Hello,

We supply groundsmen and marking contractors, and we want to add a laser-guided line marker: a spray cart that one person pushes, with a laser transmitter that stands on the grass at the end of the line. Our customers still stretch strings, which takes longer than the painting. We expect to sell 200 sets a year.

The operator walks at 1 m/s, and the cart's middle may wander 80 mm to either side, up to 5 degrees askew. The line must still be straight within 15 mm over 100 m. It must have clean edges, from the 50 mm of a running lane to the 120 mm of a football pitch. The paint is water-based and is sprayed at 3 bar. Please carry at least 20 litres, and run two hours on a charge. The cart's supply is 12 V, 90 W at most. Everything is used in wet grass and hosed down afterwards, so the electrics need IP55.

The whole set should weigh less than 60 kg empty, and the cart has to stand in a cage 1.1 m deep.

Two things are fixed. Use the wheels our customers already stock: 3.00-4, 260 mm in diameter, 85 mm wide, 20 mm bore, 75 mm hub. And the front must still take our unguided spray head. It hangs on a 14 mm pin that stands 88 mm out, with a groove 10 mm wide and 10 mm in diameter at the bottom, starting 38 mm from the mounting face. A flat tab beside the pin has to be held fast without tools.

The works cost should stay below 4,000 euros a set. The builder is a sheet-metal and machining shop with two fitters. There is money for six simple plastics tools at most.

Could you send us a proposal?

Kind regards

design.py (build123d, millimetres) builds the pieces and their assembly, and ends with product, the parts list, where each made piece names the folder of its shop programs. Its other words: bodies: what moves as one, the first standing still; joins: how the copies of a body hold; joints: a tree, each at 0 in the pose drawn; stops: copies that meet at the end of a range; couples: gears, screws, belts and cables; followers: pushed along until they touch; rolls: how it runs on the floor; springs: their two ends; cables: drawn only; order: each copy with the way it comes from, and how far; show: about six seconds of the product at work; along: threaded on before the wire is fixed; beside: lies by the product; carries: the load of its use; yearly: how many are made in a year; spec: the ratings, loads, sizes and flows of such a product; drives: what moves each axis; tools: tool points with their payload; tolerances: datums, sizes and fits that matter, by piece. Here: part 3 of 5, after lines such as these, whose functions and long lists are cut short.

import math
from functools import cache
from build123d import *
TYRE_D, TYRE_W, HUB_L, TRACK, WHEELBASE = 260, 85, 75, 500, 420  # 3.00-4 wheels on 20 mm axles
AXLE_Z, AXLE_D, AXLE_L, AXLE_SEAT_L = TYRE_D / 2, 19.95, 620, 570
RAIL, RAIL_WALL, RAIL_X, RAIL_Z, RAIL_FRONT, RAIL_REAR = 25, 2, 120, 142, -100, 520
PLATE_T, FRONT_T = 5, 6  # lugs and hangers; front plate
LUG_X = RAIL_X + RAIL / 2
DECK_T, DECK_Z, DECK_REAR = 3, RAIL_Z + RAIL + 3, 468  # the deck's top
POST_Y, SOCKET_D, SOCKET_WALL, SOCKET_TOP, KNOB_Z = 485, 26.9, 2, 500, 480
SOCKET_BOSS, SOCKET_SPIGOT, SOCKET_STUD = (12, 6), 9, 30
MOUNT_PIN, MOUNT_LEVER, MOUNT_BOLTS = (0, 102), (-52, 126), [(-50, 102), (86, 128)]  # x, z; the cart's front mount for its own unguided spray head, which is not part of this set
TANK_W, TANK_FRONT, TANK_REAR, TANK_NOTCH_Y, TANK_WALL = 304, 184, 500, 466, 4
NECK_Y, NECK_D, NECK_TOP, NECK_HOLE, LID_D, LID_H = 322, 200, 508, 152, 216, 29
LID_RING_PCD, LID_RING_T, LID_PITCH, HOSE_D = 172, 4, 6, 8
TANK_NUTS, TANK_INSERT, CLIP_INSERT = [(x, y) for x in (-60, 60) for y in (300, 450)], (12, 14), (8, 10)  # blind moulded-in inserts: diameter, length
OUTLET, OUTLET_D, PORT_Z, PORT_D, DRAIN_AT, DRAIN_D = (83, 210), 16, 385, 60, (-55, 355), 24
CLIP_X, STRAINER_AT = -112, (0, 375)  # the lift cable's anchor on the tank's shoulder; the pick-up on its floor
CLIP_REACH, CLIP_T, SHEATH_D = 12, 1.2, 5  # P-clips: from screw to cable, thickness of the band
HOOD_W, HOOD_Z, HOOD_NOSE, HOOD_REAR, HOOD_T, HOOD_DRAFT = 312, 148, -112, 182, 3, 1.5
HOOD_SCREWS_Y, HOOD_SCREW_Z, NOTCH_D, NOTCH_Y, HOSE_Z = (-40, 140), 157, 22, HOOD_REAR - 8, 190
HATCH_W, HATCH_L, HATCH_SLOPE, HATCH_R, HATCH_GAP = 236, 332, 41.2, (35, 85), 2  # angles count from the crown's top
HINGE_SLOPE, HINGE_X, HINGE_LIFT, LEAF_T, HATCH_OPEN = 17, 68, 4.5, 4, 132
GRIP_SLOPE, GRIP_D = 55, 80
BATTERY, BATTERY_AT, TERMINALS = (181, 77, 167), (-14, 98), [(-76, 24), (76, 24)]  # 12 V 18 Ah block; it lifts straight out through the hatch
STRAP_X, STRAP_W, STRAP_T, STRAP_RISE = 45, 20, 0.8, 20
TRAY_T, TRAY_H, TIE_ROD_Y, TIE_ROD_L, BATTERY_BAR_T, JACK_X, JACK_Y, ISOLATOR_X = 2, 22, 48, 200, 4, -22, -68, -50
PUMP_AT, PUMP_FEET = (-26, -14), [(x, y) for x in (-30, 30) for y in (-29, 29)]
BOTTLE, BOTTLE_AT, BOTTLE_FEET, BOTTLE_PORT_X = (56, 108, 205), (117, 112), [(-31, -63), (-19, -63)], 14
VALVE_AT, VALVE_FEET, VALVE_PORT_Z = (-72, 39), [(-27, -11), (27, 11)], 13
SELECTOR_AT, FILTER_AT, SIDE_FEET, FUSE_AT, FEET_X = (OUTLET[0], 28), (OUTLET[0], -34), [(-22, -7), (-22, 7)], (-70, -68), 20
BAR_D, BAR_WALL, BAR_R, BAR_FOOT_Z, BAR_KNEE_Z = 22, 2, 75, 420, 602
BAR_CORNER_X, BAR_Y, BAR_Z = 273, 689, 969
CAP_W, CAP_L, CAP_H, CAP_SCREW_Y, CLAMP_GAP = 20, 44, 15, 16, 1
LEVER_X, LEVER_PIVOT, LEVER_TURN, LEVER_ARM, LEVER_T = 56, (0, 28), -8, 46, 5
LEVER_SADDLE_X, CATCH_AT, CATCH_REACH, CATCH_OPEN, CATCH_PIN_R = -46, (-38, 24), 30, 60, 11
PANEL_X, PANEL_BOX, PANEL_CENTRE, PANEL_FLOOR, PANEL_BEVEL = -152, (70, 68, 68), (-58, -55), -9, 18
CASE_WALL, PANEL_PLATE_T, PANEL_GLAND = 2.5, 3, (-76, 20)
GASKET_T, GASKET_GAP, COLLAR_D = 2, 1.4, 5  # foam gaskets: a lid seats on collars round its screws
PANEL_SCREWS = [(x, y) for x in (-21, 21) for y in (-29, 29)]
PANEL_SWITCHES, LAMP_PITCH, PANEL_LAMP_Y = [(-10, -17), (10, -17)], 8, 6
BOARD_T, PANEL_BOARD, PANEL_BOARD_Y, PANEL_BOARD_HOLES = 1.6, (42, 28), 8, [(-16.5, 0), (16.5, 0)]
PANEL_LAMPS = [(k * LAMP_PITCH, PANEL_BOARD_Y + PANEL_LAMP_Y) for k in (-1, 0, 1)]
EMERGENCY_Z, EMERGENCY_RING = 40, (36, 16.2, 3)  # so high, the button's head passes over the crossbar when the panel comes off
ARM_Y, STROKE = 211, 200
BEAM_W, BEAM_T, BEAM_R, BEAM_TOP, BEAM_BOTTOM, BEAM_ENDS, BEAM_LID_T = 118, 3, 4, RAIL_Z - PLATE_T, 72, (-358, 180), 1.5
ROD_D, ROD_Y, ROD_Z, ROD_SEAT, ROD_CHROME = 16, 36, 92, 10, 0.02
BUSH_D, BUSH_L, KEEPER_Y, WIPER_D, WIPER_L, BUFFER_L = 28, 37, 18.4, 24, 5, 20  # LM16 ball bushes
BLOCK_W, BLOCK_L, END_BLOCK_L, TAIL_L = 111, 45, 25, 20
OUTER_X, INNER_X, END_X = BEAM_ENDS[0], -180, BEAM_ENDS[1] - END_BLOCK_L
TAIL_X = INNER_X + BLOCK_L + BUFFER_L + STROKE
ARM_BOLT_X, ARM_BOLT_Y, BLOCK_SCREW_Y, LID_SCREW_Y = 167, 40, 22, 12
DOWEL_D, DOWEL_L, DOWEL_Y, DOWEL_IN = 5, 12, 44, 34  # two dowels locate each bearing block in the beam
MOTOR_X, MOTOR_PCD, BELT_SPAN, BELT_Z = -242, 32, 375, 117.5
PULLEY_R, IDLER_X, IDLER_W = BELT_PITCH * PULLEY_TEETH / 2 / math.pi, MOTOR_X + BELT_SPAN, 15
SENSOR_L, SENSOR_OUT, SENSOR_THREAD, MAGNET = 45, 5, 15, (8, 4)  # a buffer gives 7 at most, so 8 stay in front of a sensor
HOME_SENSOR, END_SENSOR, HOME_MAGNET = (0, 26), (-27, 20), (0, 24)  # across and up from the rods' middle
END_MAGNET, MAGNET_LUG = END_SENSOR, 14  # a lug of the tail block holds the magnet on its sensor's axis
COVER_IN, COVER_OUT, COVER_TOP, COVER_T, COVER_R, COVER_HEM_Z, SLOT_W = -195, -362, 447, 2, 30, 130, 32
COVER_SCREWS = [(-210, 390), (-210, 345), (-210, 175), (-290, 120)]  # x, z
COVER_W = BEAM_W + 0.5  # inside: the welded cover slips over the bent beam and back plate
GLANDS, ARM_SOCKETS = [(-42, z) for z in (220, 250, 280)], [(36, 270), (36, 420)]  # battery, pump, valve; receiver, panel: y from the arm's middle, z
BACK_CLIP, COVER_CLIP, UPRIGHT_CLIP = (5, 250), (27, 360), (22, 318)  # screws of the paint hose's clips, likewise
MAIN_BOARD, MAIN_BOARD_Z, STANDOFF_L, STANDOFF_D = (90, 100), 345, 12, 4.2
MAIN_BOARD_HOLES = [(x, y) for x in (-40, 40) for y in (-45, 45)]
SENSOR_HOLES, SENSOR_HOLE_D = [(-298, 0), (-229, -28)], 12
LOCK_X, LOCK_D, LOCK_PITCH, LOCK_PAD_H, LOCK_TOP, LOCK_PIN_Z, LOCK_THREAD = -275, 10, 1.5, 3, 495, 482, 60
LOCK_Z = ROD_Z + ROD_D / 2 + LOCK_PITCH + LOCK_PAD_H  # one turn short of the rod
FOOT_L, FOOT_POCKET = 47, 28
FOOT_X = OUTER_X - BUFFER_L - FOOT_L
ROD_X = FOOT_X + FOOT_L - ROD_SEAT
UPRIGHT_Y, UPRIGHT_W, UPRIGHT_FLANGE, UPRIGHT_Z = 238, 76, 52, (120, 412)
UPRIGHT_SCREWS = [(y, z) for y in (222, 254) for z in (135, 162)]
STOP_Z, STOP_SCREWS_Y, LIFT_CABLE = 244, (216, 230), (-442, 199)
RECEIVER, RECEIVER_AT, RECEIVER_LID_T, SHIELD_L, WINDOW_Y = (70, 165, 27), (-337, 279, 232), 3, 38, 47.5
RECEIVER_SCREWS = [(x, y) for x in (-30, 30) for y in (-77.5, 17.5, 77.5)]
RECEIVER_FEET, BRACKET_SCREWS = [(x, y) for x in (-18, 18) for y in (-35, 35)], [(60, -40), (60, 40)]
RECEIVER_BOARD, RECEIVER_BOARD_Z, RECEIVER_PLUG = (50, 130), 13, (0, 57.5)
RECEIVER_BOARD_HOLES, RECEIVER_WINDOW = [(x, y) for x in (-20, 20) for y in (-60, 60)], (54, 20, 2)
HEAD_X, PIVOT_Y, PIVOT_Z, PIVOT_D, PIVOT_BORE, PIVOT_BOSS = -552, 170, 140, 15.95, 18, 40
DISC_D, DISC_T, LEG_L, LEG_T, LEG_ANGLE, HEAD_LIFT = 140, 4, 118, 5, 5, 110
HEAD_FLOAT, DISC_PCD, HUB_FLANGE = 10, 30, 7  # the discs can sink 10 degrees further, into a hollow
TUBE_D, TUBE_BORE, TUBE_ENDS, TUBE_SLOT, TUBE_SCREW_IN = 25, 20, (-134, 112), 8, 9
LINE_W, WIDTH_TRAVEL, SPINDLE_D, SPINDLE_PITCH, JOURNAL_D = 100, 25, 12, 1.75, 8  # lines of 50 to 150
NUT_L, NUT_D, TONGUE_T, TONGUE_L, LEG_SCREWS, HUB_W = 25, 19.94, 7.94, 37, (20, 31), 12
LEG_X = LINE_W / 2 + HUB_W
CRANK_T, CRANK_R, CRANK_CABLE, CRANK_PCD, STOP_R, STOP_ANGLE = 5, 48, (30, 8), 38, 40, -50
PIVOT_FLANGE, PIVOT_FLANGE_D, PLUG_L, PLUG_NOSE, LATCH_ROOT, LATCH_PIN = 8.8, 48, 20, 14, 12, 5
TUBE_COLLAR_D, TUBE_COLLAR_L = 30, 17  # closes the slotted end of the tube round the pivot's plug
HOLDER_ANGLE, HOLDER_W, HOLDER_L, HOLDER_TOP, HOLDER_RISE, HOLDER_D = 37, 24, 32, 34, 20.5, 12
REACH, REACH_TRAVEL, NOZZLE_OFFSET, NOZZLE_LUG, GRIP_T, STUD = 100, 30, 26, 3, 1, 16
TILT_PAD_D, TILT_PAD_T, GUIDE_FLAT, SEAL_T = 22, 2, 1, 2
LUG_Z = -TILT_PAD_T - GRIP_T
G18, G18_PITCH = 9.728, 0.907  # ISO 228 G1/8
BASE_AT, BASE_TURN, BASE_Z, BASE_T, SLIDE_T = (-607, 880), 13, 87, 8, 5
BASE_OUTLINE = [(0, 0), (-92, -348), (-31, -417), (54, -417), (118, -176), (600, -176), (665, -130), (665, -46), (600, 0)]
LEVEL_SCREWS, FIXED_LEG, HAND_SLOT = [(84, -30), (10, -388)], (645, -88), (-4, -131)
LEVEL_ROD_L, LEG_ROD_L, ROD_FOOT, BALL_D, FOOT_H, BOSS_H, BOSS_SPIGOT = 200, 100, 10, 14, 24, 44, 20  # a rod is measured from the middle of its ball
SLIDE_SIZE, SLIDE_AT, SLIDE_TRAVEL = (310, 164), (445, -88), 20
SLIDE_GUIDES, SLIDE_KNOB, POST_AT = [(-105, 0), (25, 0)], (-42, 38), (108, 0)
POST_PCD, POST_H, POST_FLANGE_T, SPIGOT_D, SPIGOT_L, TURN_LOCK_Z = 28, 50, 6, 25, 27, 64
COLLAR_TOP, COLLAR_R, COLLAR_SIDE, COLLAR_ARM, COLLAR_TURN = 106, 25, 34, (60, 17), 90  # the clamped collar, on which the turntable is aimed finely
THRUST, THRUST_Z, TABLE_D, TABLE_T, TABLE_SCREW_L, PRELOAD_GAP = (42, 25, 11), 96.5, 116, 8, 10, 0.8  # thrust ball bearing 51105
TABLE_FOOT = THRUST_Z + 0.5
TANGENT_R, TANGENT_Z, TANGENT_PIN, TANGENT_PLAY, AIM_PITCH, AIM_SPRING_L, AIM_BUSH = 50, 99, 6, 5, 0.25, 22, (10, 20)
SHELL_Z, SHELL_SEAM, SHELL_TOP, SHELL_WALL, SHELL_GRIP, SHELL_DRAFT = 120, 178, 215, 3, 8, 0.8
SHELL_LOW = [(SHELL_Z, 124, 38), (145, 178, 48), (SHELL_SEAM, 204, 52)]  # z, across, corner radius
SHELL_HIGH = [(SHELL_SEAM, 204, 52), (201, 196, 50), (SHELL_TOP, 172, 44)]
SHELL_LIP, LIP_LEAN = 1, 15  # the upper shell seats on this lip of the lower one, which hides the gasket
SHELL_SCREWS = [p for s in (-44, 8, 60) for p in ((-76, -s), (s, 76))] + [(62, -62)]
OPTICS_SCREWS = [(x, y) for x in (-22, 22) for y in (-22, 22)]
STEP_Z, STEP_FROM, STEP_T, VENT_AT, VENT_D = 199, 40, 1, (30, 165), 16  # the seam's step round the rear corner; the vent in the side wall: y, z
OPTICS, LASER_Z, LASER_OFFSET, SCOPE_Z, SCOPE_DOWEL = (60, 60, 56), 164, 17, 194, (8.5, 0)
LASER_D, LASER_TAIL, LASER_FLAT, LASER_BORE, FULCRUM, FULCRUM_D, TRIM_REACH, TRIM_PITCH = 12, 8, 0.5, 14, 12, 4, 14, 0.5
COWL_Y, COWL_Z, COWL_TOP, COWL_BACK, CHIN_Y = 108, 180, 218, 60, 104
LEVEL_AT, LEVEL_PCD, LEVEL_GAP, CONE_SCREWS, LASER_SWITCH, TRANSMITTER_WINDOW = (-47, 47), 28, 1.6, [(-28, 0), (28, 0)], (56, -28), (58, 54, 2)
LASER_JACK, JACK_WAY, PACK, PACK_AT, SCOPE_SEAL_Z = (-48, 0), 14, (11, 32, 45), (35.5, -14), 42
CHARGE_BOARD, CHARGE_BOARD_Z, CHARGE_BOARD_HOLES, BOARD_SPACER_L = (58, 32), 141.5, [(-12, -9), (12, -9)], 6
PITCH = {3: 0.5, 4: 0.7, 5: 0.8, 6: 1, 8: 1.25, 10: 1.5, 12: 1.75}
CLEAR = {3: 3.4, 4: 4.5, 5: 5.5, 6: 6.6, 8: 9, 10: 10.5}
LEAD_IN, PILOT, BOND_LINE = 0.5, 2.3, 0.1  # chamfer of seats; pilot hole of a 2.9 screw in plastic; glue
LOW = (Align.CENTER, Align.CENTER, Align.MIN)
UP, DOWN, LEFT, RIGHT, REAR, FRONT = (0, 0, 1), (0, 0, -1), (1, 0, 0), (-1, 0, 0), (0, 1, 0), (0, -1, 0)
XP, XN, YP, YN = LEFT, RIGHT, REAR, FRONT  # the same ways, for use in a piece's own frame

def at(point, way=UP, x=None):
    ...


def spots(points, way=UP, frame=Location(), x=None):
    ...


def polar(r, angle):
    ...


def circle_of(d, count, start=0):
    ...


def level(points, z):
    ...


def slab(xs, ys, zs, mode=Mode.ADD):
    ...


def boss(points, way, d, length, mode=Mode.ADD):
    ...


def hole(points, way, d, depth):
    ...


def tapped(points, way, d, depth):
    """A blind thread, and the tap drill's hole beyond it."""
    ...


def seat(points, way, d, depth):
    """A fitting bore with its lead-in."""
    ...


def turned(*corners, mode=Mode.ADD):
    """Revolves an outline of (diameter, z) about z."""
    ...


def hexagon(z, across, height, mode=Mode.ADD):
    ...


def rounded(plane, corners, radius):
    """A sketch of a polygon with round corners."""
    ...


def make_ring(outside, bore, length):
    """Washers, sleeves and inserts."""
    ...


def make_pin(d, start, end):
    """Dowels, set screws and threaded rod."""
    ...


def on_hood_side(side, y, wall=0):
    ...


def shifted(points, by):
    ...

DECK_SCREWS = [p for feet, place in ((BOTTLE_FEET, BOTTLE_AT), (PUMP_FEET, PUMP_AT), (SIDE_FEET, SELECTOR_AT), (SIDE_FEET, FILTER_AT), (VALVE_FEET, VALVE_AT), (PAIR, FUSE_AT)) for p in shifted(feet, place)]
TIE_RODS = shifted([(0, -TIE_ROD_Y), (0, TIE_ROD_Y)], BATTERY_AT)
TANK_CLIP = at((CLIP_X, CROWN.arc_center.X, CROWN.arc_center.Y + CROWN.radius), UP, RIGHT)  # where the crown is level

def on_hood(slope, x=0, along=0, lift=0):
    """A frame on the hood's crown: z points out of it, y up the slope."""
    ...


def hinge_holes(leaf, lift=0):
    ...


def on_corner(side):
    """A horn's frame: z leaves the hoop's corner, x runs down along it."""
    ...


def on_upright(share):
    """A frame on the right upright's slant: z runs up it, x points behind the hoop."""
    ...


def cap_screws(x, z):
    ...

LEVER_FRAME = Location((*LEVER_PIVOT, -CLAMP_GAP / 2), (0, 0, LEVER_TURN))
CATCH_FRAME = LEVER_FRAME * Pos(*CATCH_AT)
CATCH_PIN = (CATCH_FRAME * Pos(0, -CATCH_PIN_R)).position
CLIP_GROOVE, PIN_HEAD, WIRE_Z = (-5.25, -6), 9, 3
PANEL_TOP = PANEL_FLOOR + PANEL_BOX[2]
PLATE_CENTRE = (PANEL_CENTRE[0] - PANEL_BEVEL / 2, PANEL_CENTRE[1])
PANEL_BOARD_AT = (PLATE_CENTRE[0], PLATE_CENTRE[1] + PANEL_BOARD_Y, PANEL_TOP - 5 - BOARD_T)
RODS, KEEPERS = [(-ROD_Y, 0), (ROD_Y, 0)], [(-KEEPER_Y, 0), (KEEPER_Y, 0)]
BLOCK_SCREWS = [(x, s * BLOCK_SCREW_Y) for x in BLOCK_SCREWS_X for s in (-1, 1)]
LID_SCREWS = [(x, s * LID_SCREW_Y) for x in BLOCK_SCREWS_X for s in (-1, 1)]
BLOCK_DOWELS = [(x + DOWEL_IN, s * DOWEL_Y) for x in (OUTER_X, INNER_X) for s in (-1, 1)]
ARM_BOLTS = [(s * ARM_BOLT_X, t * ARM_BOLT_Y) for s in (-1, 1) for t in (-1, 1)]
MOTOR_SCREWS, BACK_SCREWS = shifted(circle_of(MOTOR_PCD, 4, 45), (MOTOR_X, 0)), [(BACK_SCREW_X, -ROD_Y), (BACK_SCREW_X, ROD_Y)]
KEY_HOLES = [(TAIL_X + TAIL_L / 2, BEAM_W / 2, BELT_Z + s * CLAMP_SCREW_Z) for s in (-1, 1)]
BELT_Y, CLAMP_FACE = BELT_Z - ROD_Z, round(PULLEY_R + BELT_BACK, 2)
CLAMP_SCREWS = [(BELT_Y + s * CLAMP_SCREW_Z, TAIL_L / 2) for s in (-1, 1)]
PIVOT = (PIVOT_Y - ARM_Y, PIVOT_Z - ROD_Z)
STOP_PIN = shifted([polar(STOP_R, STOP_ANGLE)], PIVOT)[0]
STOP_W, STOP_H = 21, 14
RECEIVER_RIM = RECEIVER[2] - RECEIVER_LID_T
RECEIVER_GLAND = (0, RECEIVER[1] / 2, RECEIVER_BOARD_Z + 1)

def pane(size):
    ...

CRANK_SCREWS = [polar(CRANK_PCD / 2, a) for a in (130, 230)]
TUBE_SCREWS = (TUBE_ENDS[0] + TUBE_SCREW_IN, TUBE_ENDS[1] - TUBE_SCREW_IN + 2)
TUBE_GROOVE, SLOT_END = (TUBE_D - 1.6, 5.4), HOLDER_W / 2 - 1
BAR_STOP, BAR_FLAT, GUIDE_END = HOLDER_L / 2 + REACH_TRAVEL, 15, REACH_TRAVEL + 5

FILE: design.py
def make_nozzle_body():
    with BuildPart() as body:
        turned((4, -8), (G18, -8), (G18, 0), (15, 0), (15, 24), (4, 24))
        hexagon(0, 17, 5)
        hole([(0, 0, 0)], UP, 4, 5)
    return body.part


def make_nozzle_cap():
    with BuildPart() as cap:
        turned((15, 16), (24, 16), (24, 27), (20, 30), (10, 30), (9, 34), (1.2, 34), (1.2, 24), (15, 24))
        for side in (-1, 1):
            slab((side * 11, side * 17), (-2, 2), (16, 27))  # bayonet wings
    return cap.part


def make_nozzle_inlet():
    with BuildPart() as inlet:
        turned((5, -8), (G18, -8), (G18, 0), (12, 0), (12, 14), (16, 14), (16, 34), (12, 34), (12, 38), (14, 38), (14, 52), (8, 52), (8, 38), (5, 38))
        hexagon(0, 17, 6)
        hole([(0, 0, 0)], UP, 5, 6)
    return inlet.part


# ---------------------------------------------------------------- transmitter base
def make_base_plate():
    with BuildPart() as plate:
        extrude(rounded(Plane.XY, BASE_OUTLINE, 8), BASE_T)
        with BuildSketch():
            with Locations(HAND_SLOT):
                RectangleRounded(105, 26, 9, rotation=75)
        extrude(amount=BASE_T, mode=Mode.SUBTRACT)
        for points, d in ((LEVEL_SCREWS, 20.3), ([FIXED_LEG], 10), (shifted(SLIDE_GUIDES, SLIDE_AT), 4), (shifted([SLIDE_KNOB], SLIDE_AT), 6)):
            hole(level(points, 0), UP, d, BASE_T)
    return plate.part


def make_slide_plate():
    with BuildPart() as plate:
        with BuildSketch():
            RectangleRounded(*SLIDE_SIZE, 6)
            with Locations(*SLIDE_GUIDES):
                SlotCenterToCenter(2 * SLIDE_TRAVEL - 0.2, 5.2, mode=Mode.SUBTRACT)
            with Locations(SLIDE_KNOB):
                SlotCenterToCenter(2 * SLIDE_TRAVEL + 2, CLEAR[6], mode=Mode.SUBTRACT)
        extrude(amount=SLIDE_T)
        with Locations(*spots(level(shifted(circle_of(POST_PCD, 3), POST_AT), 0), DOWN)):
            CounterSinkHole(CLEAR[5] / 2, 5.8, SLIDE_T, 90)
    return plate.part


@cache
def make_level_boss():
    with BuildPart() as part:
        turned((11, -BOSS_SPIGOT), (18, -BOSS_SPIGOT), (20, 1 - BOSS_SPIGOT), (20, 0), (40, 0), (40, 5), (34, 8), (34, BOSS_H - 8), (24, BOSS_H), (10, BOSS_H), (10, BOSS_H - 15), (11, BOSS_H - 15))
    return part.part


@cache
def make_base_foot():
    with BuildPart() as foot:
        turned((0, 0), (60, 0), (60, 5), (24, 11), (20, ROD_FOOT + 4), (0, ROD_FOOT + 4))
        with Locations((0, 0, ROD_FOOT)):
            Sphere(BALL_D / 2 + 0.03, mode=Mode.SUBTRACT)
    return foot.part


@cache
def make_ball_stud(length):
    """The origin is the middle of its ball."""
    neck = FOOT_H - ROD_FOOT
    with BuildPart() as stud:
        Sphere(BALL_D / 2)
        turned((0, 0), (8, 0), (8, neck), (10, neck), (10, length - 0.6), (8.8, length), (0, length))
        hexagon(neck - 6, 13, 6)
    return stud.part


@cache
def make_handwheel():
    with BuildPart() as wheel:
        turned((56, -3), (60, -5), (70, -5), (74, -3), (74, 3), (70, 5), (60, 5), (56, 3))
        boss([(0, 0, -18)], UP, 22, 20)
        with PolarLocations(20, 3):
            Box(24, 8, 5)
        boss([(32.5, 0, 5)], UP, 5, 3)
        boss([(32.5, 0, 8)], UP, 16, 40)  # crank handle
        hole([(0, 0, -18)], UP, 10, 14)
    return wheel.part


TURN_GROOVE = (21, 6.4)


def make_post():
    d, top, (root, w) = SPIGOT_D - 0.05, POST_H + SPIGOT_L, TURN_GROOVE
    with BuildPart() as post:
        turned((0, 0), (70, 0), (70, POST_FLANGE_T), (44, POST_FLANGE_T), (44, POST_H), (d, POST_H), (d, TURN_LOCK_Z - w / 2), (root, TURN_LOCK_Z - w / 2), (root, TURN_LOCK_Z + w / 2),
               (d, TURN_LOCK_Z + w / 2), (d, top - 1), (d - 2, top), (0, top))
        tapped(level(circle_of(POST_PCD, 3), 0), UP, 5, 13)
    return post.part


SPRING_SEAT = TABLE_FOOT - TABLE_SCREW_L + PRELOAD_GAP


def make_aiming_collar():
    """The lever clamps it on the post; the knob at the end of its arm then pushes the turntable's pin against a spring."""
    (reach, high), r = COLLAR_ARM, COLLAR_R + 1
    half = [(-r, r), (r, r), (TANGENT_R - 14, COLLAR_SIDE), (reach, COLLAR_SIDE)]
    with BuildPart() as collar:
        boss([(0, 0, POST_H)], UP, 2 * COLLAR_R, COLLAR_TOP - POST_H)
        with BuildSketch(Plane.XY.offset(COLLAR_TOP)) as outline:
            Polygon(*[(x, -y) for x, y in half], *half[::-1], align=None)
            fillet(outline.vertices().group_by(Axis.X)[0], 24)
            fillet([v for v in outline.vertices() if v.X == r], 10)
            fillet([v for v in outline.vertices() if abs(v.Y) == COLLAR_SIDE], 3)
        extrude(amount=-high)
        seat([(0, 0, POST_H)], UP, SPIGOT_D, SPRING_SEAT - POST_H)
        seat([(0, 0, COLLAR_TOP)], DOWN, THRUST[0], COLLAR_TOP - THRUST_Z)
        hole([(0, 0, POST_H)], UP, CLEAR[10], COLLAR_TOP)
        hole([(0, 0, TURN_LOCK_Z)], XP, 6, COLLAR_R + 1)
        hole([(TANGENT_R, 0, COLLAR_TOP)], DOWN, TANGENT_PIN + 2 * TANGENT_PLAY, 13.5)
        hole([(TANGENT_R, 0, TANGENT_Z)], YP, 8.5, COLLAR_SIDE)
        hole([(TANGENT_R, COLLAR_SIDE, TANGENT_Z)], YN, AIM_BUSH[0] - 0.02, AIM_BUSH[1])
        hole([(TANGENT_R, 0, TANGENT_Z)], YN, 6.8, COLLAR_SIDE)
        hole([(TANGENT_R, -COLLAR_SIDE, TANGENT_Z)], YP, 8, 11)
    return collar.part


def make_thrust_ring():
    """The housing washer, with the caged balls."""
    d, bore, high = THRUST
    with BuildPart() as ring:
        turned((bore + 1, 0), (d, 0), (d, 3.75), (d - 3, 3.75), (d - 3, high - 3.75), (bore + 3, high - 3.75), (bore + 3, 3.75), (bore + 1, 3.75))
    return ring.part


def make_thrust_race():
    d, bore, high = THRUST
    with BuildPart() as race:
        turned((bore, high - 3.75), (d - 0.2, high - 3.75), (d - 0.2, high), (bore, high))
    return race.part


def make_disc_spring():
    """DIN 2093, drawn free; pressed to 0.8 it draws the turntable on to its bearing with 200 N."""
    with BuildPart() as spring:
        turned((10.2, 0), (20, 0.65), (20, 1.15), (10.2, 0.5))
    return spring.part


def make_aiming_spring():
    return make_ring(6.5, 4.9, AIM_SPRING_L)


def make_turntable():
    under, shoulder, d = SHELL_Z - TABLE_T, THRUST_Z + THRUST[2], THRUST[1] - 0.01
    with BuildPart() as table:
        turned((0, TABLE_FOOT), (d - 2 * LEAD_IN, TABLE_FOOT), (d, TABLE_FOOT + LEAD_IN), (d, shoulder), (52, shoulder), (52, under), (TABLE_D, under), (TABLE_D, SHELL_Z), (0, SHELL_Z))
        tapped([(0, 0, TABLE_FOOT)], UP, 8, 15)
        hole([(*polar(TANGENT_R, COLLAR_TURN), under)], UP, TANGENT_PIN - 0.02, TABLE_T)
        hole([(*LASER_JACK, under)], UP, JACK_WAY, TABLE_T)  # the charger's plug passes here
        hole(level(OPTICS_SCREWS, SHELL_Z), DOWN, CLEAR[5], TABLE_T)
    return table.part


AIM_THREAD = 38


def make_aiming_knob():
    with BuildPart() as knob:
        turned((0, 0), (7, 0), (8, 0.5), (8, AIM_THREAD), (14, AIM_THREAD), (14, 77), (30, 77), (32, 79), (32, 93), (28, 95), (0, 95))
        hole(level(circle_of(33, 24), 77), UP, 2.4, 18)  # knurl
    return knob.part


# ---------------------------------------------------------------- transmitter
@cache
def shell_body(rows, wall):
    with BuildPart() as body:
        for z, across, radius in rows:
            with BuildSketch(Plane.XY.offset(z)):
                RectangleRounded(across - 2 * wall, across - 2 * wall, radius - wall)
        loft()
    return body.part


LOW_ROWS, HIGH_ROWS = tuple(SHELL_LOW), tuple(SHELL_HIGH)
BEAMS = [((-LASER_OFFSET, LASER_TAIL, LASER_Z), YN), ((-LASER_TAIL, LASER_OFFSET, LASER_Z), XP)]  # two fans at a right angle
LEVEL_TRIMS = shifted(circle_of(LEVEL_PCD, 3, -45), LEVEL_AT)
VENT = at(*max(shell_body(LOW_ROWS, 0).find_intersection_points(Axis((0, *VENT_AT), XN)), key=lambda hit: -hit[0].X))


def drafted(points, way, d, length):
    """Cuts cones that open by the mould's draft."""
    with Locations(*spots(points, way)):
        Cone(d / 2, d / 2 + length * math.tan(math.radians(SHELL_DRAFT)), length, align=LOW, mode=Mode.SUBTRACT)


def notch(start, way, width):
    """An opening for a beam, which runs out at the seam."""
    side = math.copysign(1, SHELL_SEAM - start[2])
    corners = [(-width / 2, -width / 2), (width / 2, -width / 2), (width / 2 + 2, 30), (-width / 2 - 2, 30)]
    extrude(rounded(Plane(start, Vector(0, 0, side).cross(Vector(way)), way), corners, 5), 120, mode=Mode.SUBTRACT)


def seam_outline(inset, mode=Mode.ADD):
    _, across, radius = SHELL_LOW[-1]
    RectangleRounded(across - 2 * inset, across - 2 * inset, radius - inset, mode=mode)


@cache
def lower_moulding():
    with BuildPart() as room:
        add(shell_body(LOW_ROWS, SHELL_WALL + 0.5))
        slab((-110, 110), (-110, 110), (SHELL_Z, SHELL_Z + SHELL_WALL), Mode.SUBTRACT)
        drafted(level(SHELL_SCREWS, SHELL_SEAM), DOWN, 6.8, SHELL_SEAM - SHELL_Z)
    with BuildPart() as shell:
        add(shell_body(LOW_ROWS, 0))
        add(room.part, mode=Mode.SUBTRACT)
        with BuildSketch(Plane.XY.offset(SHELL_SEAM)):
            seam_outline(SHELL_LIP)
            seam_outline(2 * SHELL_WALL, Mode.SUBTRACT)
        extrude(amount=-GASKET_GAP, taper=LIP_LEAN, mode=Mode.SUBTRACT)
        hole(level(SHELL_SCREWS, SHELL_SEAM), DOWN, PILOT, SHELL_GRIP)
        drafted(level(SHELL_SCREWS, SHELL_SEAM - SHELL_GRIP), DOWN, 3.2, SHELL_SEAM - SHELL_Z)
        hole(level(OPTICS_SCREWS, SHELL_Z), UP, CLEAR[5], SHELL_WALL)
        hole([(*LASER_JACK, SHELL_Z)], UP, 8.2, SHELL_WALL)
        for start, way in BEAMS:
            notch(start, way, 18)
    return shell.part


def make_lower_shell():
    """The vent's hole lies across the mould's pull, so it is drilled."""
    with BuildPart() as shell:
        add(lower_moulding())
        with Locations(VENT):
            Cylinder(VENT_D / 2, 12, mode=Mode.SUBTRACT)
    return shell.part


def make_shell_gasket():
    with BuildPart() as foam:
        with BuildSketch():
            seam_outline(SHELL_LIP + 0.4)
            seam_outline(SHELL_WALL + 1, Mode.SUBTRACT)
        extrude(amount=GASKET_T)
    return foam.part


def upper_outside():
    with BuildPart() as step:
        with BuildSketch(Plane((0, 0, 0), (-1, 1, 0), (1, 1, 0))):
            Polygon((STEP_FROM, SHELL_SEAM), (130, SHELL_SEAM), (130, STEP_Z), (STEP_FROM + 8, STEP_Z), align=None)
        extrude(amount=130, both=True)
        add(shell_body(HIGH_ROWS, -STEP_T), mode=Mode.INTERSECT)
    return shell_body(HIGH_ROWS, 0) + step.part


def make_upper_shell():
    with BuildPart() as room:
        add(shell_body(HIGH_ROWS, SHELL_WALL + 0.5))
        slab((-110, 110), (-110, 110), (SHELL_TOP - SHELL_WALL, SHELL_TOP), Mode.SUBTRACT)
        drafted(level(SHELL_SCREWS, SHELL_SEAM), UP, 10.5, SHELL_TOP - SHELL_SEAM)
        drafted(level(LEVEL_TRIMS + CONE_SCREWS, SHELL_TOP - SHELL_GRIP), UP, 6, SHELL_GRIP)
    with BuildPart() as shell:
        add(upper_outside())
        add(room.part, mode=Mode.SUBTRACT)
        hole(level(SHELL_SCREWS, SHELL_SEAM), UP, 3.2, SHELL_WALL)
        drafted(level(SHELL_SCREWS, SHELL_SEAM + SHELL_WALL), UP, 6.2, SHELL_TOP - SHELL_SEAM)
        hole(level(LEVEL_TRIMS + CONE_SCREWS, SHELL_TOP), DOWN, PILOT, SHELL_GRIP)
        for spot, d in (((0, 0), 26), (LEVEL_AT, 20.4), (LASER_SWITCH, 8.3)):
            hole([(*spot, SHELL_TOP)], DOWN, d, SHELL_WALL)
        notch((0, -70, SCOPE_Z), YN, 20)
    return shell.part


@cache
def cowl_body():
    w, h, t = TRANSMITTER_WINDOW
    low = COWL_Z - h / 2 - 4
    with BuildPart() as body:
        with BuildSketch(Plane.XZ.offset(COWL_Y)):
            with Locations((0, low)):
                RectangleRounded(w + 7, COWL_TOP - low, 6, align=(Align.CENTER, Align.MIN))
        extrude(amount=COWL_BACK - COWL_Y)
        with BuildSketch(Plane.XZ.offset(COWL_Y)):
            with Locations((0, COWL_Z)):
                RectangleRounded(w - 4, h - 4, 3)
        extrude(amount=-26, mode=Mode.SUBTRACT)
        with BuildSketch(Plane.YZ):
            Polygon((-COWL_Y, COWL_TOP - 7), (12 - COWL_Y, COWL_TOP), (-COWL_Y, COWL_TOP), align=None)
        extrude(amount=w, both=True, mode=Mode.SUBTRACT)
        slab((-w / 2 - 0.3, w / 2 + 0.3), (-COWL_Y, t - COWL_Y), (COWL_Z - h / 2 - 0.3, COWL_Z + h / 2 + 0.3), Mode.SUBTRACT)
        add([shell_body(LOW_ROWS, 0), shell_body(HIGH_ROWS, 0)], mode=Mode.SUBTRACT)
    return body.part


@cache
def make_window_cowl():
    """It lifts off with the upper shell: below the seam it only hangs in front of the chin, and grease seals this lap."""
    with BuildPart() as cowl:
        add(cowl_body())
        slab((-50, 50), (-CHIN_Y - 0.2, 0), (SHELL_Z, SHELL_SEAM), Mode.SUBTRACT)
    return cowl.part


@cache
def make_cowl_chin():
    with BuildPart() as chin:
        add(cowl_body())
        slab((-50, 50), (-CHIN_Y, 0), (SHELL_Z, SHELL_SEAM - 0.2), Mode.INTERSECT)
    return chin.part


def make_transmitter_window():
    return pane(TRANSMITTER_WINDOW)


def make_scope_cone():
    with BuildPart() as room:
        turned((0, 0), (60, 0), (60, 7), (35, 38), (24.4, 38), (24.4, 46), (0, 46))
        hole(level(CONE_SCREWS, 0), UP, 10, 30)
    with BuildPart() as cone:
        turned((0, 0), (68, 0), (68, 6), (34, 46), (0, 46))
        add(room.part, mode=Mode.SUBTRACT)
        hole(level(CONE_SCREWS, 0), UP, 3.2, 3)
        hole(level(CONE_SCREWS, 3), UP, 6.4, 40)
        hole([(0, 0, SCOPE_SEAL_Z - 1.5)], UP, 27, 3)  # the O-ring's groove
    return cone.part


OPTICS_Z = SHELL_Z + SHELL_WALL
LASER_SCREWS = [(-LASER_OFFSET, -FULCRUM), (FULCRUM, LASER_OFFSET)]

FULCRUM_IN = LASER_OFFSET - (LASER_D + FULCRUM_D) / 2
FULCRUMS = [(-FULCRUM_IN, -FULCRUM), (FULCRUM, FULCRUM_IN)]
TRIM_SCREWS = [trim for s in (-1, 1) for trim in (at((-LASER_OFFSET, s * TRIM_REACH - FULCRUM, LASER_Z), XN), at((FULCRUM + s * TRIM_REACH, LASER_OFFSET, LASER_Z), YP))]
SCOPE_SCREW_Z = 20


def make_optics_block():
    """The telescope is dowelled and screwed to it. Each laser lies loose in its bore: two fine screws rock it about a dowel by up to 2 degrees, until its fan
    is true to the telescope or square to the other fan, and a third on its flat sets the fan upright and locks it."""
    top = OPTICS[2]
    with BuildPart() as block:
        with BuildSketch():
            RectangleRounded(*OPTICS[:2], 1.5)
        extrude(amount=top)
        for (x, y, z), way in BEAMS:
            hole([Vector(x, y, z + (LASER_BORE - LASER_D) / 2 - OPTICS_Z) - Vector(way) * OPTICS[0]], way, LASER_BORE, 2 * OPTICS[0])
        hole(level(LASER_SCREWS, top), DOWN, 4, top + OPTICS_Z - LASER_Z)
        hole(level(FULCRUMS, top), DOWN, FULCRUM_D - 0.02, 26)
        with Locations(*[Pos(0, 0, -OPTICS_Z) * trim for trim in TRIM_SCREWS]):
            Cylinder(2, 20, align=LOW, mode=Mode.SUBTRACT)
        seat([(0, 0, top)], DOWN, 10, 8)
        hole([(*SCOPE_DOWEL, top)], DOWN, 2.98, 7)
        hole([(0, 0, 0)], UP, CLEAR[5], top)
        hole([(0, 0, 0)], UP, 9.5, SCOPE_SCREW_Z)
        tapped(level(OPTICS_SCREWS, 0), UP, 5, 11)
        tapped([(-x, OPTICS[1] / 2, CHARGE_BOARD_Z + y - OPTICS_Z) for x, y in CHARGE_BOARD_HOLES], YN, 3, 7)
    return block.part


@cache
def make_laser_module():
    with BuildPart() as module:
        add(make_pin(LASER_D, 0, 45))
        slab((LASER_D / 2 - LASER_FLAT, LASER_D), (-LASER_D, LASER_D), (8, 32), Mode.SUBTRACT)  # square to its fan
    return module.part


def make_telescope():
    foot = OPTICS_Z + OPTICS[2]
    with BuildPart() as scope:
        turned((0, foot - 7), (9.95, foot - 7), (9.95, foot), (24, foot), (24, 280), (21, 283), (12, 283), (12, 281), (0, 281))
        boss([(0, 0, SCOPE_Z)], YN, 22, 82)
        hole([(0, 0, foot - 7)], UP, 5, 10)
        hole([(*SCOPE_DOWEL, foot)], UP, 3.02, 5)
    return scope.part


def make_circular_level():
    """Three screws tip it on an O-ring, until it agrees with a plumb fan."""
    with BuildPart() as vial:
        turned((0, -8), (20, -8), (20, 0), (35, 0), (35, 3), (21, 3), (18, 5), (0, 5))
        hole(level(circle_of(LEVEL_PCD, 3, -45), 0), UP, 3.2, 3)
    return vial.part


def make_laser_battery():
    with BuildPart() as pack:
        with BuildSketch():
            RectangleRounded(*PACK[:2], 5)
        extrude(amount=PACK[2])
    return pack.part


def make_pack_tie():
    (x, y), half, (w, l, _) = PACK_AT, OPTICS[0] / 2, PACK
    corners = [(-half, -half), (x + w / 2, y - l / 2), (x + w / 2, y + l / 2), (half, half), (-half, half)]
    with BuildPart() as tie:
        with BuildSketch():
            add(rounded(Plane.XY, corners, 3))
            offset(amount=1.2)
            add(rounded(Plane.XY, corners, 3), mode=Mode.SUBTRACT)
        extrude(amount=3.6)
        slab((-half - 5, -half - 0.5), (-23, -17), (-1.2, 4.8))
    return tie.part


# ---------------------------------------------------------------- where the pieces stand
SIDES, AXLES, HERE = (-1, 1), (0, WHEELBASE), [Location()]


def on_rods(x):
    return at((x, ARM_Y, ROD_Z), LEFT, REAR)


def on_pivot(angle):
    return at((HEAD_X, PIVOT_Y, PIVOT_Z), LEFT, (0, *polar(1, angle)))


def on_axles(x):
    return [at((s * x, y, AXLE_Z), (s, 0, 0), (0, *polar(1, 100))) for y in AXLES for s in SIDES]


def in_walls(points):
    return [at((x, ARM_Y + s * (BEAM_W / 2 - BEAM_T), z), (0, -s, 0)) for s in SIDES for x, z in points]


WHEELS, NECK = on_axles(TRACK / 2), Pos(0, NECK_Y, NECK_TOP)
BATTERY_FOOT = Pos(*BATTERY_AT, DECK_Z + TRAY_T + STRAP_T)
BATTERY_TOP = BATTERY_FOOT * Pos(0, 0, BATTERY[2])
ISOLATOR = BATTERY_TOP * Pos(ISOLATOR_X, JACK_Y)
HINGES = [on_hood(HINGE_SLOPE, s * HINGE_X) for s in SIDES]
LEVER, PANEL = Pos(LEVER_X, BAR_Y, BAR_Z), Pos(PANEL_X, BAR_Y, BAR_Z)
CLAMPS, PLATE = [LEVER * Pos(LEVER_SADDLE_X, 0), PANEL], PANEL * Pos(*PLATE_CENTRE, PANEL_TOP + GASKET_GAP + PANEL_PLATE_T)
EMERGENCY = PANEL * at((PLATE_CENTRE[0], PANEL_CENTRE[1] + PANEL_BOX[1] / 2, EMERGENCY_Z), REAR, LEFT)
ARM, OUTER, INNER, TAIL, FOOT = Pos(0, ARM_Y, 0), on_rods(OUTER_X), on_rods(INNER_X), on_rods(TAIL_X), on_rods(FOOT_X)
MOTOR, PULLEY, IDLER = at((MOTOR_X, ARM_Y, BEAM_TOP), DOWN, LEFT), at((MOTOR_X, ARM_Y, BELT_Z), DOWN, LEFT), Pos(IDLER_X, ARM_Y, BELT_Z)
LOCK, VALVE = Pos(LOCK_X, ARM_Y + ROD_Y, 0), Pos(*VALVE_AT, DECK_Z)
SOCKETS = spots([(COVER_IN - BEAM_T, *p) for p in ARM_SOCKETS], LEFT, ARM, REAR)
PLUGS = [socket * Pos(0, 0, 1.5) for socket in SOCKETS]
HOSE_CLIPS = [ARM * at((COVER_IN, *BACK_CLIP), LEFT, FRONT), ARM * at((COVER_OUT, *COVER_CLIP), RIGHT, REAR), ARM * at((FOOT_X, *UPRIGHT_CLIP), LEFT, REAR)]
MAIN = at((COVER_IN - STANDOFF_L, ARM_Y, MAIN_BOARD_Z), RIGHT, FRONT)
EYE = at(RECEIVER_AT, REAR, RIGHT)
HEAD, HOLDER = on_pivot(LEG_ANGLE), on_pivot(HOLDER_ANGLE)
CRANK, HOLDER_BAR = HEAD * Pos(0, 0, TUBE_ENDS[1]), HOLDER * at((0, HOLDER_RISE, 0), XP, UP)
NOZZLE = at((HOLDER_BAR * Pos(0, 0, REACH)).position, LEFT, REAR)
NOZZLE_PORTS = [NOZZLE * at((NOZZLE_OFFSET, s * 14, 0), (0, s, 0), XP) for s in SIDES]
JET, INLET = [port * Pos(0, 0, SEAL_T) for port in NOZZLE_PORTS]
LATCH = FOOT * at((PIVOT[0], PIVOT[1] + LATCH_ROOT / 2 + 0.2 + LATCH_PIN, FOOT_L / 2), YP)
HEAD_LOCK = FOOT * at((PIVOT[0] - LATCH_ROOT / 2 - PITCH[5] - STUD, PIVOT[1], FOOT_L / 2), XN)  # one turn short of the pivot
CABLE_PINS = [LEVER * LEVER_FRAME * Pos(0, LEVER_ARM, LEVER_T) * Rot(0, 0, -LEVER_TURN), CRANK * at((*polar(*CRANK_CABLE), 0), DOWN, YP)]
DISCS = [HEAD * at((LEG_L, 0, s * (LINE_W / 2 + 0.15)), (0, 0, s)) for s in SIDES]
BASE = Location((*BASE_AT, 0), (0, 0, BASE_TURN))
SLIDE = BASE * Pos(*SLIDE_AT, BASE_Z + BASE_T)
LASER = SLIDE * Pos(*POST_AT, SLIDE_T)
COLLAR, CHARGER = LASER * Rot(0, 0, COLLAR_TURN), LASER * at((0, OPTICS[1] / 2 + BOARD_SPACER_L, CHARGE_BOARD_Z), YP, XN)
AIM_KNOB, AIM_SPRING = [COLLAR * at((TANGENT_R, y, TANGENT_Z), YP) for y in (TANGENT_PIN / 2, -TANGENT_PIN / 2 - AIM_SPRING_L)]
COWLS = [LASER * Pos(-LASER_OFFSET, 0), LASER * Rot(0, 0, 90) * Pos(LASER_OFFSET, 0)]
MOUNT_FACE = RAIL_FRONT - FRONT_T
SOCKET_TIP = math.sqrt((BAR_D / 2 - BAR_WALL) ** 2 - 3 ** 2)  # where a knob's stud meets the handlebar's far wall

AT = {
    # chassis and wheels
    "Rail": spots([(s * RAIL_X, RAIL_FRONT, RAIL_Z + RAIL / 2) for s in SIDES], REAR, x=LEFT),
    "Rail plug": spots([(s * RAIL_X, RAIL_REAR, RAIL_Z + RAIL / 2) for s in SIDES], REAR, x=LEFT),
    "Deck": HERE,
    "Front plate": [at((0, RAIL_FRONT, 0), FRONT, LEFT)],
    "Axle lug": [at((s * LUG_X, y, AXLE_Z), (s, 0, 0), (0, s, 0)) for y in AXLES for s in SIDES],
    "Hanger": [at((s * ARM_BOLT_X, ARM_Y, BEAM_TOP), UP, (s, 0, 0)) for s in SIDES],
    "Socket": spots([(s * RAIL_X, POST_Y, RAIL_Z + RAIL) for s in SIDES], UP, x=REAR),
    "Socket boss": spots([(s * RAIL_X, POST_Y + SOCKET_D / 2, KNOB_Z) for s in SIDES], REAR),
    "Axle sleeve": spots([(-LUG_X, y, AXLE_Z) for y in AXLES], LEFT),
    "Battery tray": [Pos(*BATTERY_AT, DECK_Z)],
    "Axle": spots([(0, y, AXLE_Z) for y in AXLES], LEFT),
    "Axle spacer": on_axles(LUG_X + PLATE_T),
    "Wheel rim": WHEELS, "Tyre": WHEELS, "Wheel bearings": WHEELS,
    "Tyre valve": [wheel * Pos(37, 0) for wheel in WHEELS],
    "Axle washer": on_axles((TRACK + HUB_L) / 2),
    "Axle nut": on_axles((TRACK + HUB_L) / 2 + 2.5),
    "Clamp plate": [at((0, MOUNT_FACE, 0), FRONT, LEFT)],
    "Mount lever": [at((MOUNT_LEVER[0], MOUNT_FACE - PLATE_T, MOUNT_LEVER[1]), FRONT, (-1, 0, 1))],
    "Mount bolt": [at((MOUNT_BOLTS[0][0], MOUNT_FACE - PLATE_T, MOUNT_BOLTS[0][1]), FRONT)],
    "Blanking bolt": [at((MOUNT_BOLTS[1][0], MOUNT_FACE, MOUNT_BOLTS[1][1]), FRONT)],
    "Mount pin": [at((MOUNT_PIN[0], MOUNT_FACE, MOUNT_PIN[1]), FRONT)],
    "Mount nut": [at((MOUNT_PIN[0], RAIL_FRONT, MOUNT_PIN[1]), REAR)],
    # under the hood
    "Battery": [BATTERY_FOOT],
    "Battery strap": [BATTERY_FOOT * Pos(s * STRAP_X, 0) for s in SIDES],
    "Terminal boot": spots(level(TERMINALS, 0), UP, BATTERY_TOP),
    "Battery bar": [BATTERY_TOP],
    "Tie rod": spots(level(TIE_RODS, DECK_Z - DECK_T - 8 + TIE_ROD_L)),
    "Tie rod nut": spots(level(TIE_RODS, DECK_Z), x=LEFT) + spots(level(TIE_RODS, DECK_Z - DECK_T), DOWN),
    "Wing nut": spots([(0, s * TIE_ROD_Y, BATTERY_BAR_T) for s in SIDES], UP, BATTERY_TOP, LEFT),
    "Charge socket": [BATTERY_TOP * Pos(JACK_X, JACK_Y, BATTERY_BAR_T)], "Socket cap": [BATTERY_TOP * Pos(JACK_X, JACK_Y, BATTERY_BAR_T)],
    "Jack nut": [BATTERY_TOP * at((JACK_X, JACK_Y, 0), DOWN)],
    "Main switch": [ISOLATOR], "Main switch nut": [ISOLATOR * Pos(0, 0, BATTERY_BAR_T)],
    "Pump": [Pos(*PUMP_AT, DECK_Z)],
    "Water bottle": [Pos(*BOTTLE_AT, DECK_Z)],
    "Selector valve": [Pos(*SELECTOR_AT, DECK_Z)],
    "Line filter": [Pos(*FILTER_AT, DECK_Z)],
    "Spray valve": [VALVE],
    "Fuse holder": [Pos(*FUSE_AT, DECK_Z)],
    "Deck screw": spots(level(DECK_SCREWS, DECK_Z + 4)),
    "Deck nut": spots(level(DECK_SCREWS, DECK_Z - DECK_T), DOWN),
    "Hood nut": [on_hood_side(s, y, HOOD_T + DECK_T) * Rot(180, 0, 0) for s in SIDES for y in HOOD_SCREWS_Y],
    # tank and hood
    "Tank": HERE,
    "Tank nut": spots(level(TANK_NUTS, DECK_Z)),
    "Tank washer": spots(level(TANK_NUTS, DECK_Z - DECK_T), DOWN),
    "Tank screw": spots(level(TANK_NUTS, DECK_Z - DECK_T - 3), DOWN),
    "Drain plug": [at((*DRAIN_AT, DECK_Z), DOWN)],
    "Tank outlet": [at((OUTLET[0], TANK_FRONT, OUTLET[1]), FRONT)],
    "Outlet nut": [at((OUTLET[0], TANK_FRONT + TANK_WALL, OUTLET[1]), REAR)],
    "Foot strainer": [Pos(*STRAINER_AT, DECK_Z + TANK_WALL)],
    "Port plug": [at((0, TANK_REAR, PORT_Z), REAR)],
    "Lid ring": [NECK],
    "Ring screw": spots(level(circle_of(LID_RING_PCD, 6), LID_RING_T), UP, NECK),
    "Tank lid": [NECK * Pos(0, 0, LID_RING_T)],
    "Cable clip": [TANK_CLIP],
    "Clip insert": [TANK_CLIP * Rot(180, 0, 0)],
    "Clip screw": [clip * Pos(0, 0, 2 * CLIP_T) for clip in (TANK_CLIP, *HOSE_CLIPS)],
    "Hood": HERE, "Hatch": HERE, "Hatch ledge": [on_hood(HATCH_SLOPE, lift=-BOND_LINE)], "Hood seal": HERE,
    "Hood screw": [on_hood_side(s, y) for s in SIDES for y in HOOD_SCREWS_Y],
    "Hatch grip": [on_hood(GRIP_SLOPE)],
    "Fixed leaf": HINGES, "Strap leaf": HINGES,
    "Hinge screw": hinge_holes("hood", LEAF_T), "Strap screw": hinge_holes("hatch", LEAF_T),
    "Hinge nut": [place * Rot(180, 0, 0) for place in hinge_holes("hood", -HOOD_T)],
    "Strap nut": [place * Rot(180, 0, 0) for place in hinge_holes("hatch", -HOOD_T)],
    # handlebar
    "Handlebar": HERE,
    "Horn": [on_corner(s) for s in SIDES], "Grip": [on_corner(s) for s in SIDES],
    "Socket knob": spots([(s * RAIL_X, POST_Y - SOCKET_TIP + SOCKET_STUD, KNOB_Z) for s in SIDES], REAR),
    "Cable tie": [on_upright(share) for share in (0.28, 0.62)],
    "Lever bracket": [LEVER],
    "Bar cap": [clamp * Rot(180, 0, 0) for clamp in CLAMPS],
    "Cap screw": [place for clamp in CLAMPS for place in spots(cap_screws(0, 9.5), UP, clamp)],
    "Lift lever": [LEVER * LEVER_FRAME],
    "Lift catch": [LEVER * CATCH_FRAME],
    "Catch spring": [LEVER * CATCH_FRAME * Pos(0, 0, LEVER_T)],
    "Lever screw": [LEVER * LEVER_FRAME * Pos(0, 0, -0.8)],
    "Catch screw": [LEVER * CATCH_FRAME * Pos(0, 0, -0.3)],
    "Catch pin": [LEVER * Pos(CATCH_PIN) * Pos(0, 0, -10)],
    "Cable pin": CABLE_PINS,
    "Pin clip": [pin * Pos(0, 0, CLIP_GROOVE[1]) for pin in CABLE_PINS],
    "Wire screw": [pin * Pos(0, 0, WIRE_Z + 6.4) for pin in CABLE_PINS],
    "Panel case": [PANEL],
    "Panel insert": spots(cap_screws(0, -CAP_H - CLAMP_GAP / 2), DOWN, PANEL),
    "Panel gland": [PANEL * at((PANEL_GLAND[0], PANEL_CENTRE[1] - PANEL_BOX[1] / 2, PANEL_GLAND[1]), FRONT)],
    "Panel gland nut": [PANEL * at((PANEL_GLAND[0], PANEL_CENTRE[1] - PANEL_BOX[1] / 2 + CASE_WALL, PANEL_GLAND[1]), REAR)],
    "Panel board": [PANEL * Pos(PANEL_BOARD_AT)],
    "Panel board screw": spots(level(PANEL_BOARD_HOLES, BOARD_T), UP, PANEL * Pos(PANEL_BOARD_AT)),
    "Panel plate": [PLATE * Pos(0, 0, -PANEL_PLATE_T)],
    "Panel gasket": [PANEL * Pos(*PLATE_CENTRE, PANEL_TOP)],
    "Lamp lens": spots(level(PANEL_LAMPS, 0), UP, PLATE),
    "Panel switch": spots(level(PANEL_SWITCHES, 0), UP, PLATE, REAR),
    "Toggle nut": spots(level(PANEL_SWITCHES, 0), UP, PLATE),
    "Panel screw": spots(level(PANEL_SCREWS, 0), UP, PLATE),
    "Emergency ring": [EMERGENCY], "Emergency button": [EMERGENCY],
    "Emergency nut": [EMERGENCY * at((0, 0, -CASE_WALL), DOWN)],
    # arm
    "Beam": [ARM], "Back plate": [ARM], "Cover wrap": [ARM], "Slot seal": [ARM],
    "Arm bolt": spots(level(ARM_BOLTS, RAIL_Z), UP, ARM),
    "Outer block": [OUTER], "Inner block": [INNER], "End block": [on_rods(END_X)],
    "Block screw": spots(level(BLOCK_SCREWS, BEAM_TOP), UP, ARM),
    "Block dowel": spots(level(BLOCK_DOWELS, BEAM_TOP - 0.3 - DOWEL_L), UP, ARM),
    "Ball bush": [place for block in (OUTER, INNER) for place in spots(level(RODS, BLOCK_L - BUSH_L), UP, block)],
    "Keeper screw": [place for block in (OUTER, INNER) for place in spots(level(KEEPERS, BLOCK_L), UP, block)],
    "Wiper": spots(level(RODS, 0), UP, OUTER),
    "Buffer": [OUTER * Rot(180, 0, 0), INNER * Pos(0, 0, BLOCK_L)],
    "Home sensor": [OUTER * Pos(*HOME_SENSOR, -SENSOR_OUT), INNER * at((*END_SENSOR, BLOCK_L + SENSOR_OUT), DOWN)],
    "Sensor grommet": spots(level(SENSOR_HOLES, BEAM_TOP), UP, ARM),
    "Sensor nut": [OUTER * at((*HOME_SENSOR, 0), DOWN), INNER * Pos(*END_SENSOR, BLOCK_L)],
    "Beam lid": [ARM * Pos(0, 0, BEAM_BOTTOM - BEAM_LID_T)],
    "Lid screw": spots(level(LID_SCREWS[:4], BEAM_BOTTOM - BEAM_LID_T), DOWN, ARM),
    "String lug": [ARM * Pos(ARM_BOLT_X, 0, BEAM_BOTTOM - BEAM_LID_T - PLATE_T)],
    "Lug screw": spots(level(LID_SCREWS[4:], BEAM_BOTTOM - BEAM_LID_T - PLATE_T), DOWN, ARM),
    "Gear motor": [MOTOR], "Motor shaft": [MOTOR],
    "Motor screw": spots(level(MOTOR_SCREWS, BEAM_TOP - BEAM_T), DOWN, ARM),
    "Drive pulley": [PULLEY],
    "Pulley screw": [PULLEY * at((9, 0, -IDLER_W / 2 - 3), XP)],
    "Idler": [IDLER], "Idler bearings": [IDLER],
    "Idler post": [IDLER * Pos(0, 0, IDLER_W / 2)],
    "Idler bolt": [Pos(IDLER_X, ARM_Y, BEAM_TOP)],
    "Idler nut": [IDLER * at((0, 0, -IDLER_W / 2), DOWN)],
    "Belt": [Pos(MOTOR_X, ARM_Y, BELT_Z)],
    "Lock nut": [LOCK * Pos(0, 0, ROD_Z)],
    "Lock clip": [LOCK * Pos(0, 0, BEAM_TOP)],
    "Lock spindle": [LOCK * Pos(0, 0, LOCK_Z)], "Lock pad": [LOCK * Pos(0, 0, LOCK_Z)],
    "T-handle": [LOCK * Pos(0, 0, LOCK_TOP)],
    "Handle pin": [LOCK * at((0, -8, LOCK_PIN_Z), REAR)],
    "Lock grommet": [LOCK * Pos(0, 0, COVER_TOP)],
    "Back screw": spots(level(BACK_SCREWS, BEAM_TOP + BEAM_T), UP, ARM),
    "Arm gland": spots([(COVER_IN, *p) for p in GLANDS], LEFT, ARM),
    "Gland nut": spots([(COVER_IN - BEAM_T, *p) for p in GLANDS], RIGHT, ARM, UP),
    "Receiver socket": SOCKETS[:1], "Panel socket": SOCKETS[1:], "Receiver plug": PLUGS[:1], "Panel plug": PLUGS[1:],
    "Socket nut": [socket * Pos(0, 0, BEAM_T) for socket in SOCKETS],
    "Hose clip": HOSE_CLIPS,
    "Clip nut": [clip * at((0, 0, -wall), DOWN) for clip, wall in zip(HOSE_CLIPS, (BEAM_T, COVER_T, BEAM_T))],
    "Standoff": spots(level(MAIN_BOARD_HOLES, -STANDOFF_L), UP, MAIN),
    "Foam strip": [ARM * at((COVER_IN - 4.5, 0, COVER_TOP - COVER_T), DOWN, LEFT), ARM * at((COVER_OUT + COVER_T, 0, COVER_HEM_Z + 4.5), LEFT, UP)],
    "Corner seal": [ARM * at((COVER_IN - 6 - 6 * s, 0, 0), (s, 0, 0), (0, s, 0)) for s in SIDES],
    "Key plug": spots(KEY_HOLES, REAR, ARM),
    "Beam nut": in_walls(COVER_SCREWS[-1:]),
    "Cover nut": in_walls(COVER_SCREWS[:-1]),
    "Back nut": spots(level(BACK_SCREWS, BEAM_TOP - BEAM_T), DOWN, ARM),
    "Main board": [MAIN],
    "Main board screw": spots(level(MAIN_BOARD_HOLES, BOARD_T), UP, MAIN),
    "Cover cheek": spots([(0, -COVER_W / 2, 0), (0, COVER_W / 2 + COVER_T, 0)], FRONT, ARM, LEFT),
    "Cover screw": [ARM * at((x, s * (COVER_W / 2 + COVER_T), z), (0, s, 0)) for s in SIDES for x, z in COVER_SCREWS],
    # carriage
    "Guide rod": spots(level(RODS, 0), UP, on_rods(ROD_X)),
    "Tail block": [TAIL],
    "Tail screw": spots(level(RODS, TAIL_L), UP, TAIL),
    "Belt clamp": [TAIL * at((CLAMP_FACE, BELT_Y, TAIL_L / 2), XN, UP)],
    "Clamp screw": spots([(CLAMP_FACE + 8, *p) for p in CLAMP_SCREWS], XP, TAIL),
    "Foot block": [FOOT],
    "Foot screw": spots(level(RODS, 0), DOWN, FOOT),
    "Hinge bush": [FOOT * at((*PIVOT, 0), DOWN), FOOT * at((*PIVOT, FOOT_L))],
    "Index plunger": [LATCH], "Plunger pin": [LATCH],
    "Sensor magnet": [FOOT * at((*HOME_MAGNET, FOOT_L), DOWN), TAIL * Pos(*END_MAGNET, 0)],
    "Lock knob": [HEAD_LOCK],
    "Stop pin": [FOOT * at((*STOP_PIN, 12), DOWN)],
    "Upright": [Pos(FOOT_X - BEAM_T, UPRIGHT_Y, 0)],
    "Upright screw": spots([(FOOT_X - BEAM_T, *p) for p in UPRIGHT_SCREWS], RIGHT),
    "Cable stop": [Pos(*LIFT_CABLE, STOP_Z - STOP_H / 2)],
    "Stop screw": spots([(FOOT_X - BEAM_T - 7, y, STOP_Z) for y in STOP_SCREWS_Y], RIGHT),
    "Stop nut": spots([(FOOT_X, y, STOP_Z) for y in STOP_SCREWS_Y], LEFT),
    "Adjuster nut": [Pos(*LIFT_CABLE, STOP_Z + STOP_H / 2)],
    "Cable adjuster": [Pos(*LIFT_CABLE, STOP_Z + STOP_H / 2 + 5)],
    "Receiver bracket": [EYE * Pos(0, 0, -BEAM_T)],
    "Bracket screw": spots(level(BRACKET_SCREWS, 0), UP, EYE),
    "Bracket nut": spots(level(BRACKET_SCREWS, -2 * BEAM_T), DOWN, EYE),
    "Receiver case": [EYE],
    "Receiver gasket": [EYE * Pos(0, 0, RECEIVER_RIM - GASKET_GAP)],
    "Case screw": spots(level(RECEIVER_FEET, -BEAM_T), DOWN, EYE),
    "Receiver gland": [EYE * at(RECEIVER_GLAND, YP)],
    "Receiver gland nut": [EYE * Pos(0, -CASE_WALL) * at(RECEIVER_GLAND, YN, XP)],
    "Receiver board": [EYE * Pos(0, 0, RECEIVER_BOARD_Z)],
    "Receiver board screw": spots(level(RECEIVER_BOARD_HOLES, RECEIVER_BOARD_Z + BOARD_T), UP, EYE),
    "Receiver lid": [EYE * Pos(0, 0, RECEIVER_RIM)],
    "Receiver window": [EYE * Pos(0, WINDOW_Y, RECEIVER[2] - RECEIVER_WINDOW[2])],
    "Band filter": [EYE * Pos(0, WINDOW_Y, RECEIVER_RIM - RECEIVER_WINDOW[2])],
    "Sun shield": [EYE * Pos(0, WINDOW_Y, RECEIVER[2])],
    "Receiver screw": spots([(x, y, RECEIVER[2] + 2 * (y > 0)) for x, y in RECEIVER_SCREWS], UP, EYE),
    # spray head
    "Cross tube": [HEAD], "Width spindle": [HEAD],
    "Head pivot": [CRANK * Pos(0, 0, CRANK_T)],
    "Lift crank": [CRANK],
    "Crank screw": spots(level(CRANK_SCREWS, 0), DOWN, CRANK),
    "End plug": [HEAD * Pos(0, 0, TUBE_ENDS[0])],
    "Tube screw": [HEAD * at((0, -TUBE_D / 2, TUBE_SCREWS[0]), YN)],
    "Tube collar": [CRANK],
    "Collar screw": [HEAD * at((0, -TUBE_COLLAR_D / 2, TUBE_SCREWS[1]), YN)],
    "Right hand nut": [HEAD * at((0, 0, -LEG_X), DOWN, XP)],
    "Left hand nut": [HEAD * Pos(0, 0, LEG_X)],
    "Disc leg": [HEAD * Pos(0, 0, z) for z in (-LEG_X - LEG_T, LEG_X)],
    "Leg screw": [HEAD * at((r, 0, s * (LEG_X + LEG_T)), (0, 0, s)) for s in SIDES for r in LEG_SCREWS],
    "Guide disc": DISCS, "Disc hub": DISCS,
    "Hub screw": [place for disc in DISCS for place in spots(level(circle_of(DISC_PCD, 3), 0), DOWN, disc)],
    "Disc screw": [HEAD * at((LEG_L, 0, s * LEG_X), (0, 0, -s)) for s in SIDES],
    "Disc nut": [HEAD * at((LEG_L, 0, s * (LEG_X + LEG_T)), (0, 0, s)) for s in SIDES],
    "Holder block": [HOLDER],
    "Holder knob": [HOLDER * at((0, -TUBE_GROOVE[0] / 2 - STUD, 0), YN, UP), HOLDER * at((0, HOLDER_RISE + HOLDER_D / 2 - GUIDE_FLAT + STUD, 0), YP, UP)],
    "Nozzle knob": [NOZZLE * at((0, 0, LUG_Z - NOZZLE_LUG), DOWN, YP)],
    "Friction washer": [NOZZLE * Pos(0, 0, LUG_Z)],
    "Tilt pad": [HOLDER_BAR * at((0, 0, REACH), XN, DOWN)],
    "Holder bar": [HOLDER_BAR],
    "Bar washer": [HOLDER_BAR * at((0, 0, -BAR_STOP), DOWN)],
    "Bar screw": [HOLDER_BAR * at((0, 0, -BAR_STOP - 1.6), DOWN)],
    "Bar pin": [HOLDER_BAR * at((-8, 0, BAR_STOP + 1.5), XP)],
    "Nozzle block": [NOZZLE], "Nozzle body": [JET], "Nozzle cap": [JET], "Nozzle inlet": [INLET], "Nozzle seal": NOZZLE_PORTS,
    # transmitter
    "Base plate": [BASE * Pos(0, 0, BASE_Z)],
    "Level boss": spots(level(LEVEL_SCREWS, BASE_Z + BASE_T), UP, BASE),
    "Level rod": spots(level(LEVEL_SCREWS, ROD_FOOT), UP, BASE),
    "Handwheel": spots(level(LEVEL_SCREWS, ROD_FOOT + LEVEL_ROD_L + 4), UP, BASE, (*polar(1, 160), 0)),
    "Handwheel nut": spots(level(LEVEL_SCREWS, ROD_FOOT + LEVEL_ROD_L - 14), DOWN, BASE),
    "Boss nut": spots(level(LEVEL_SCREWS, BASE_Z), DOWN, BASE),
    "Leg rod": [BASE * Pos(*FIXED_LEG, ROD_FOOT)],
    "Leg nut": [BASE * at((*FIXED_LEG, BASE_Z), DOWN), BASE * Pos(*FIXED_LEG, BASE_Z + BASE_T)],
    "Base foot": spots(level([*LEVEL_SCREWS, FIXED_LEG], 0), UP, BASE),
    "Slide plate": [SLIDE],
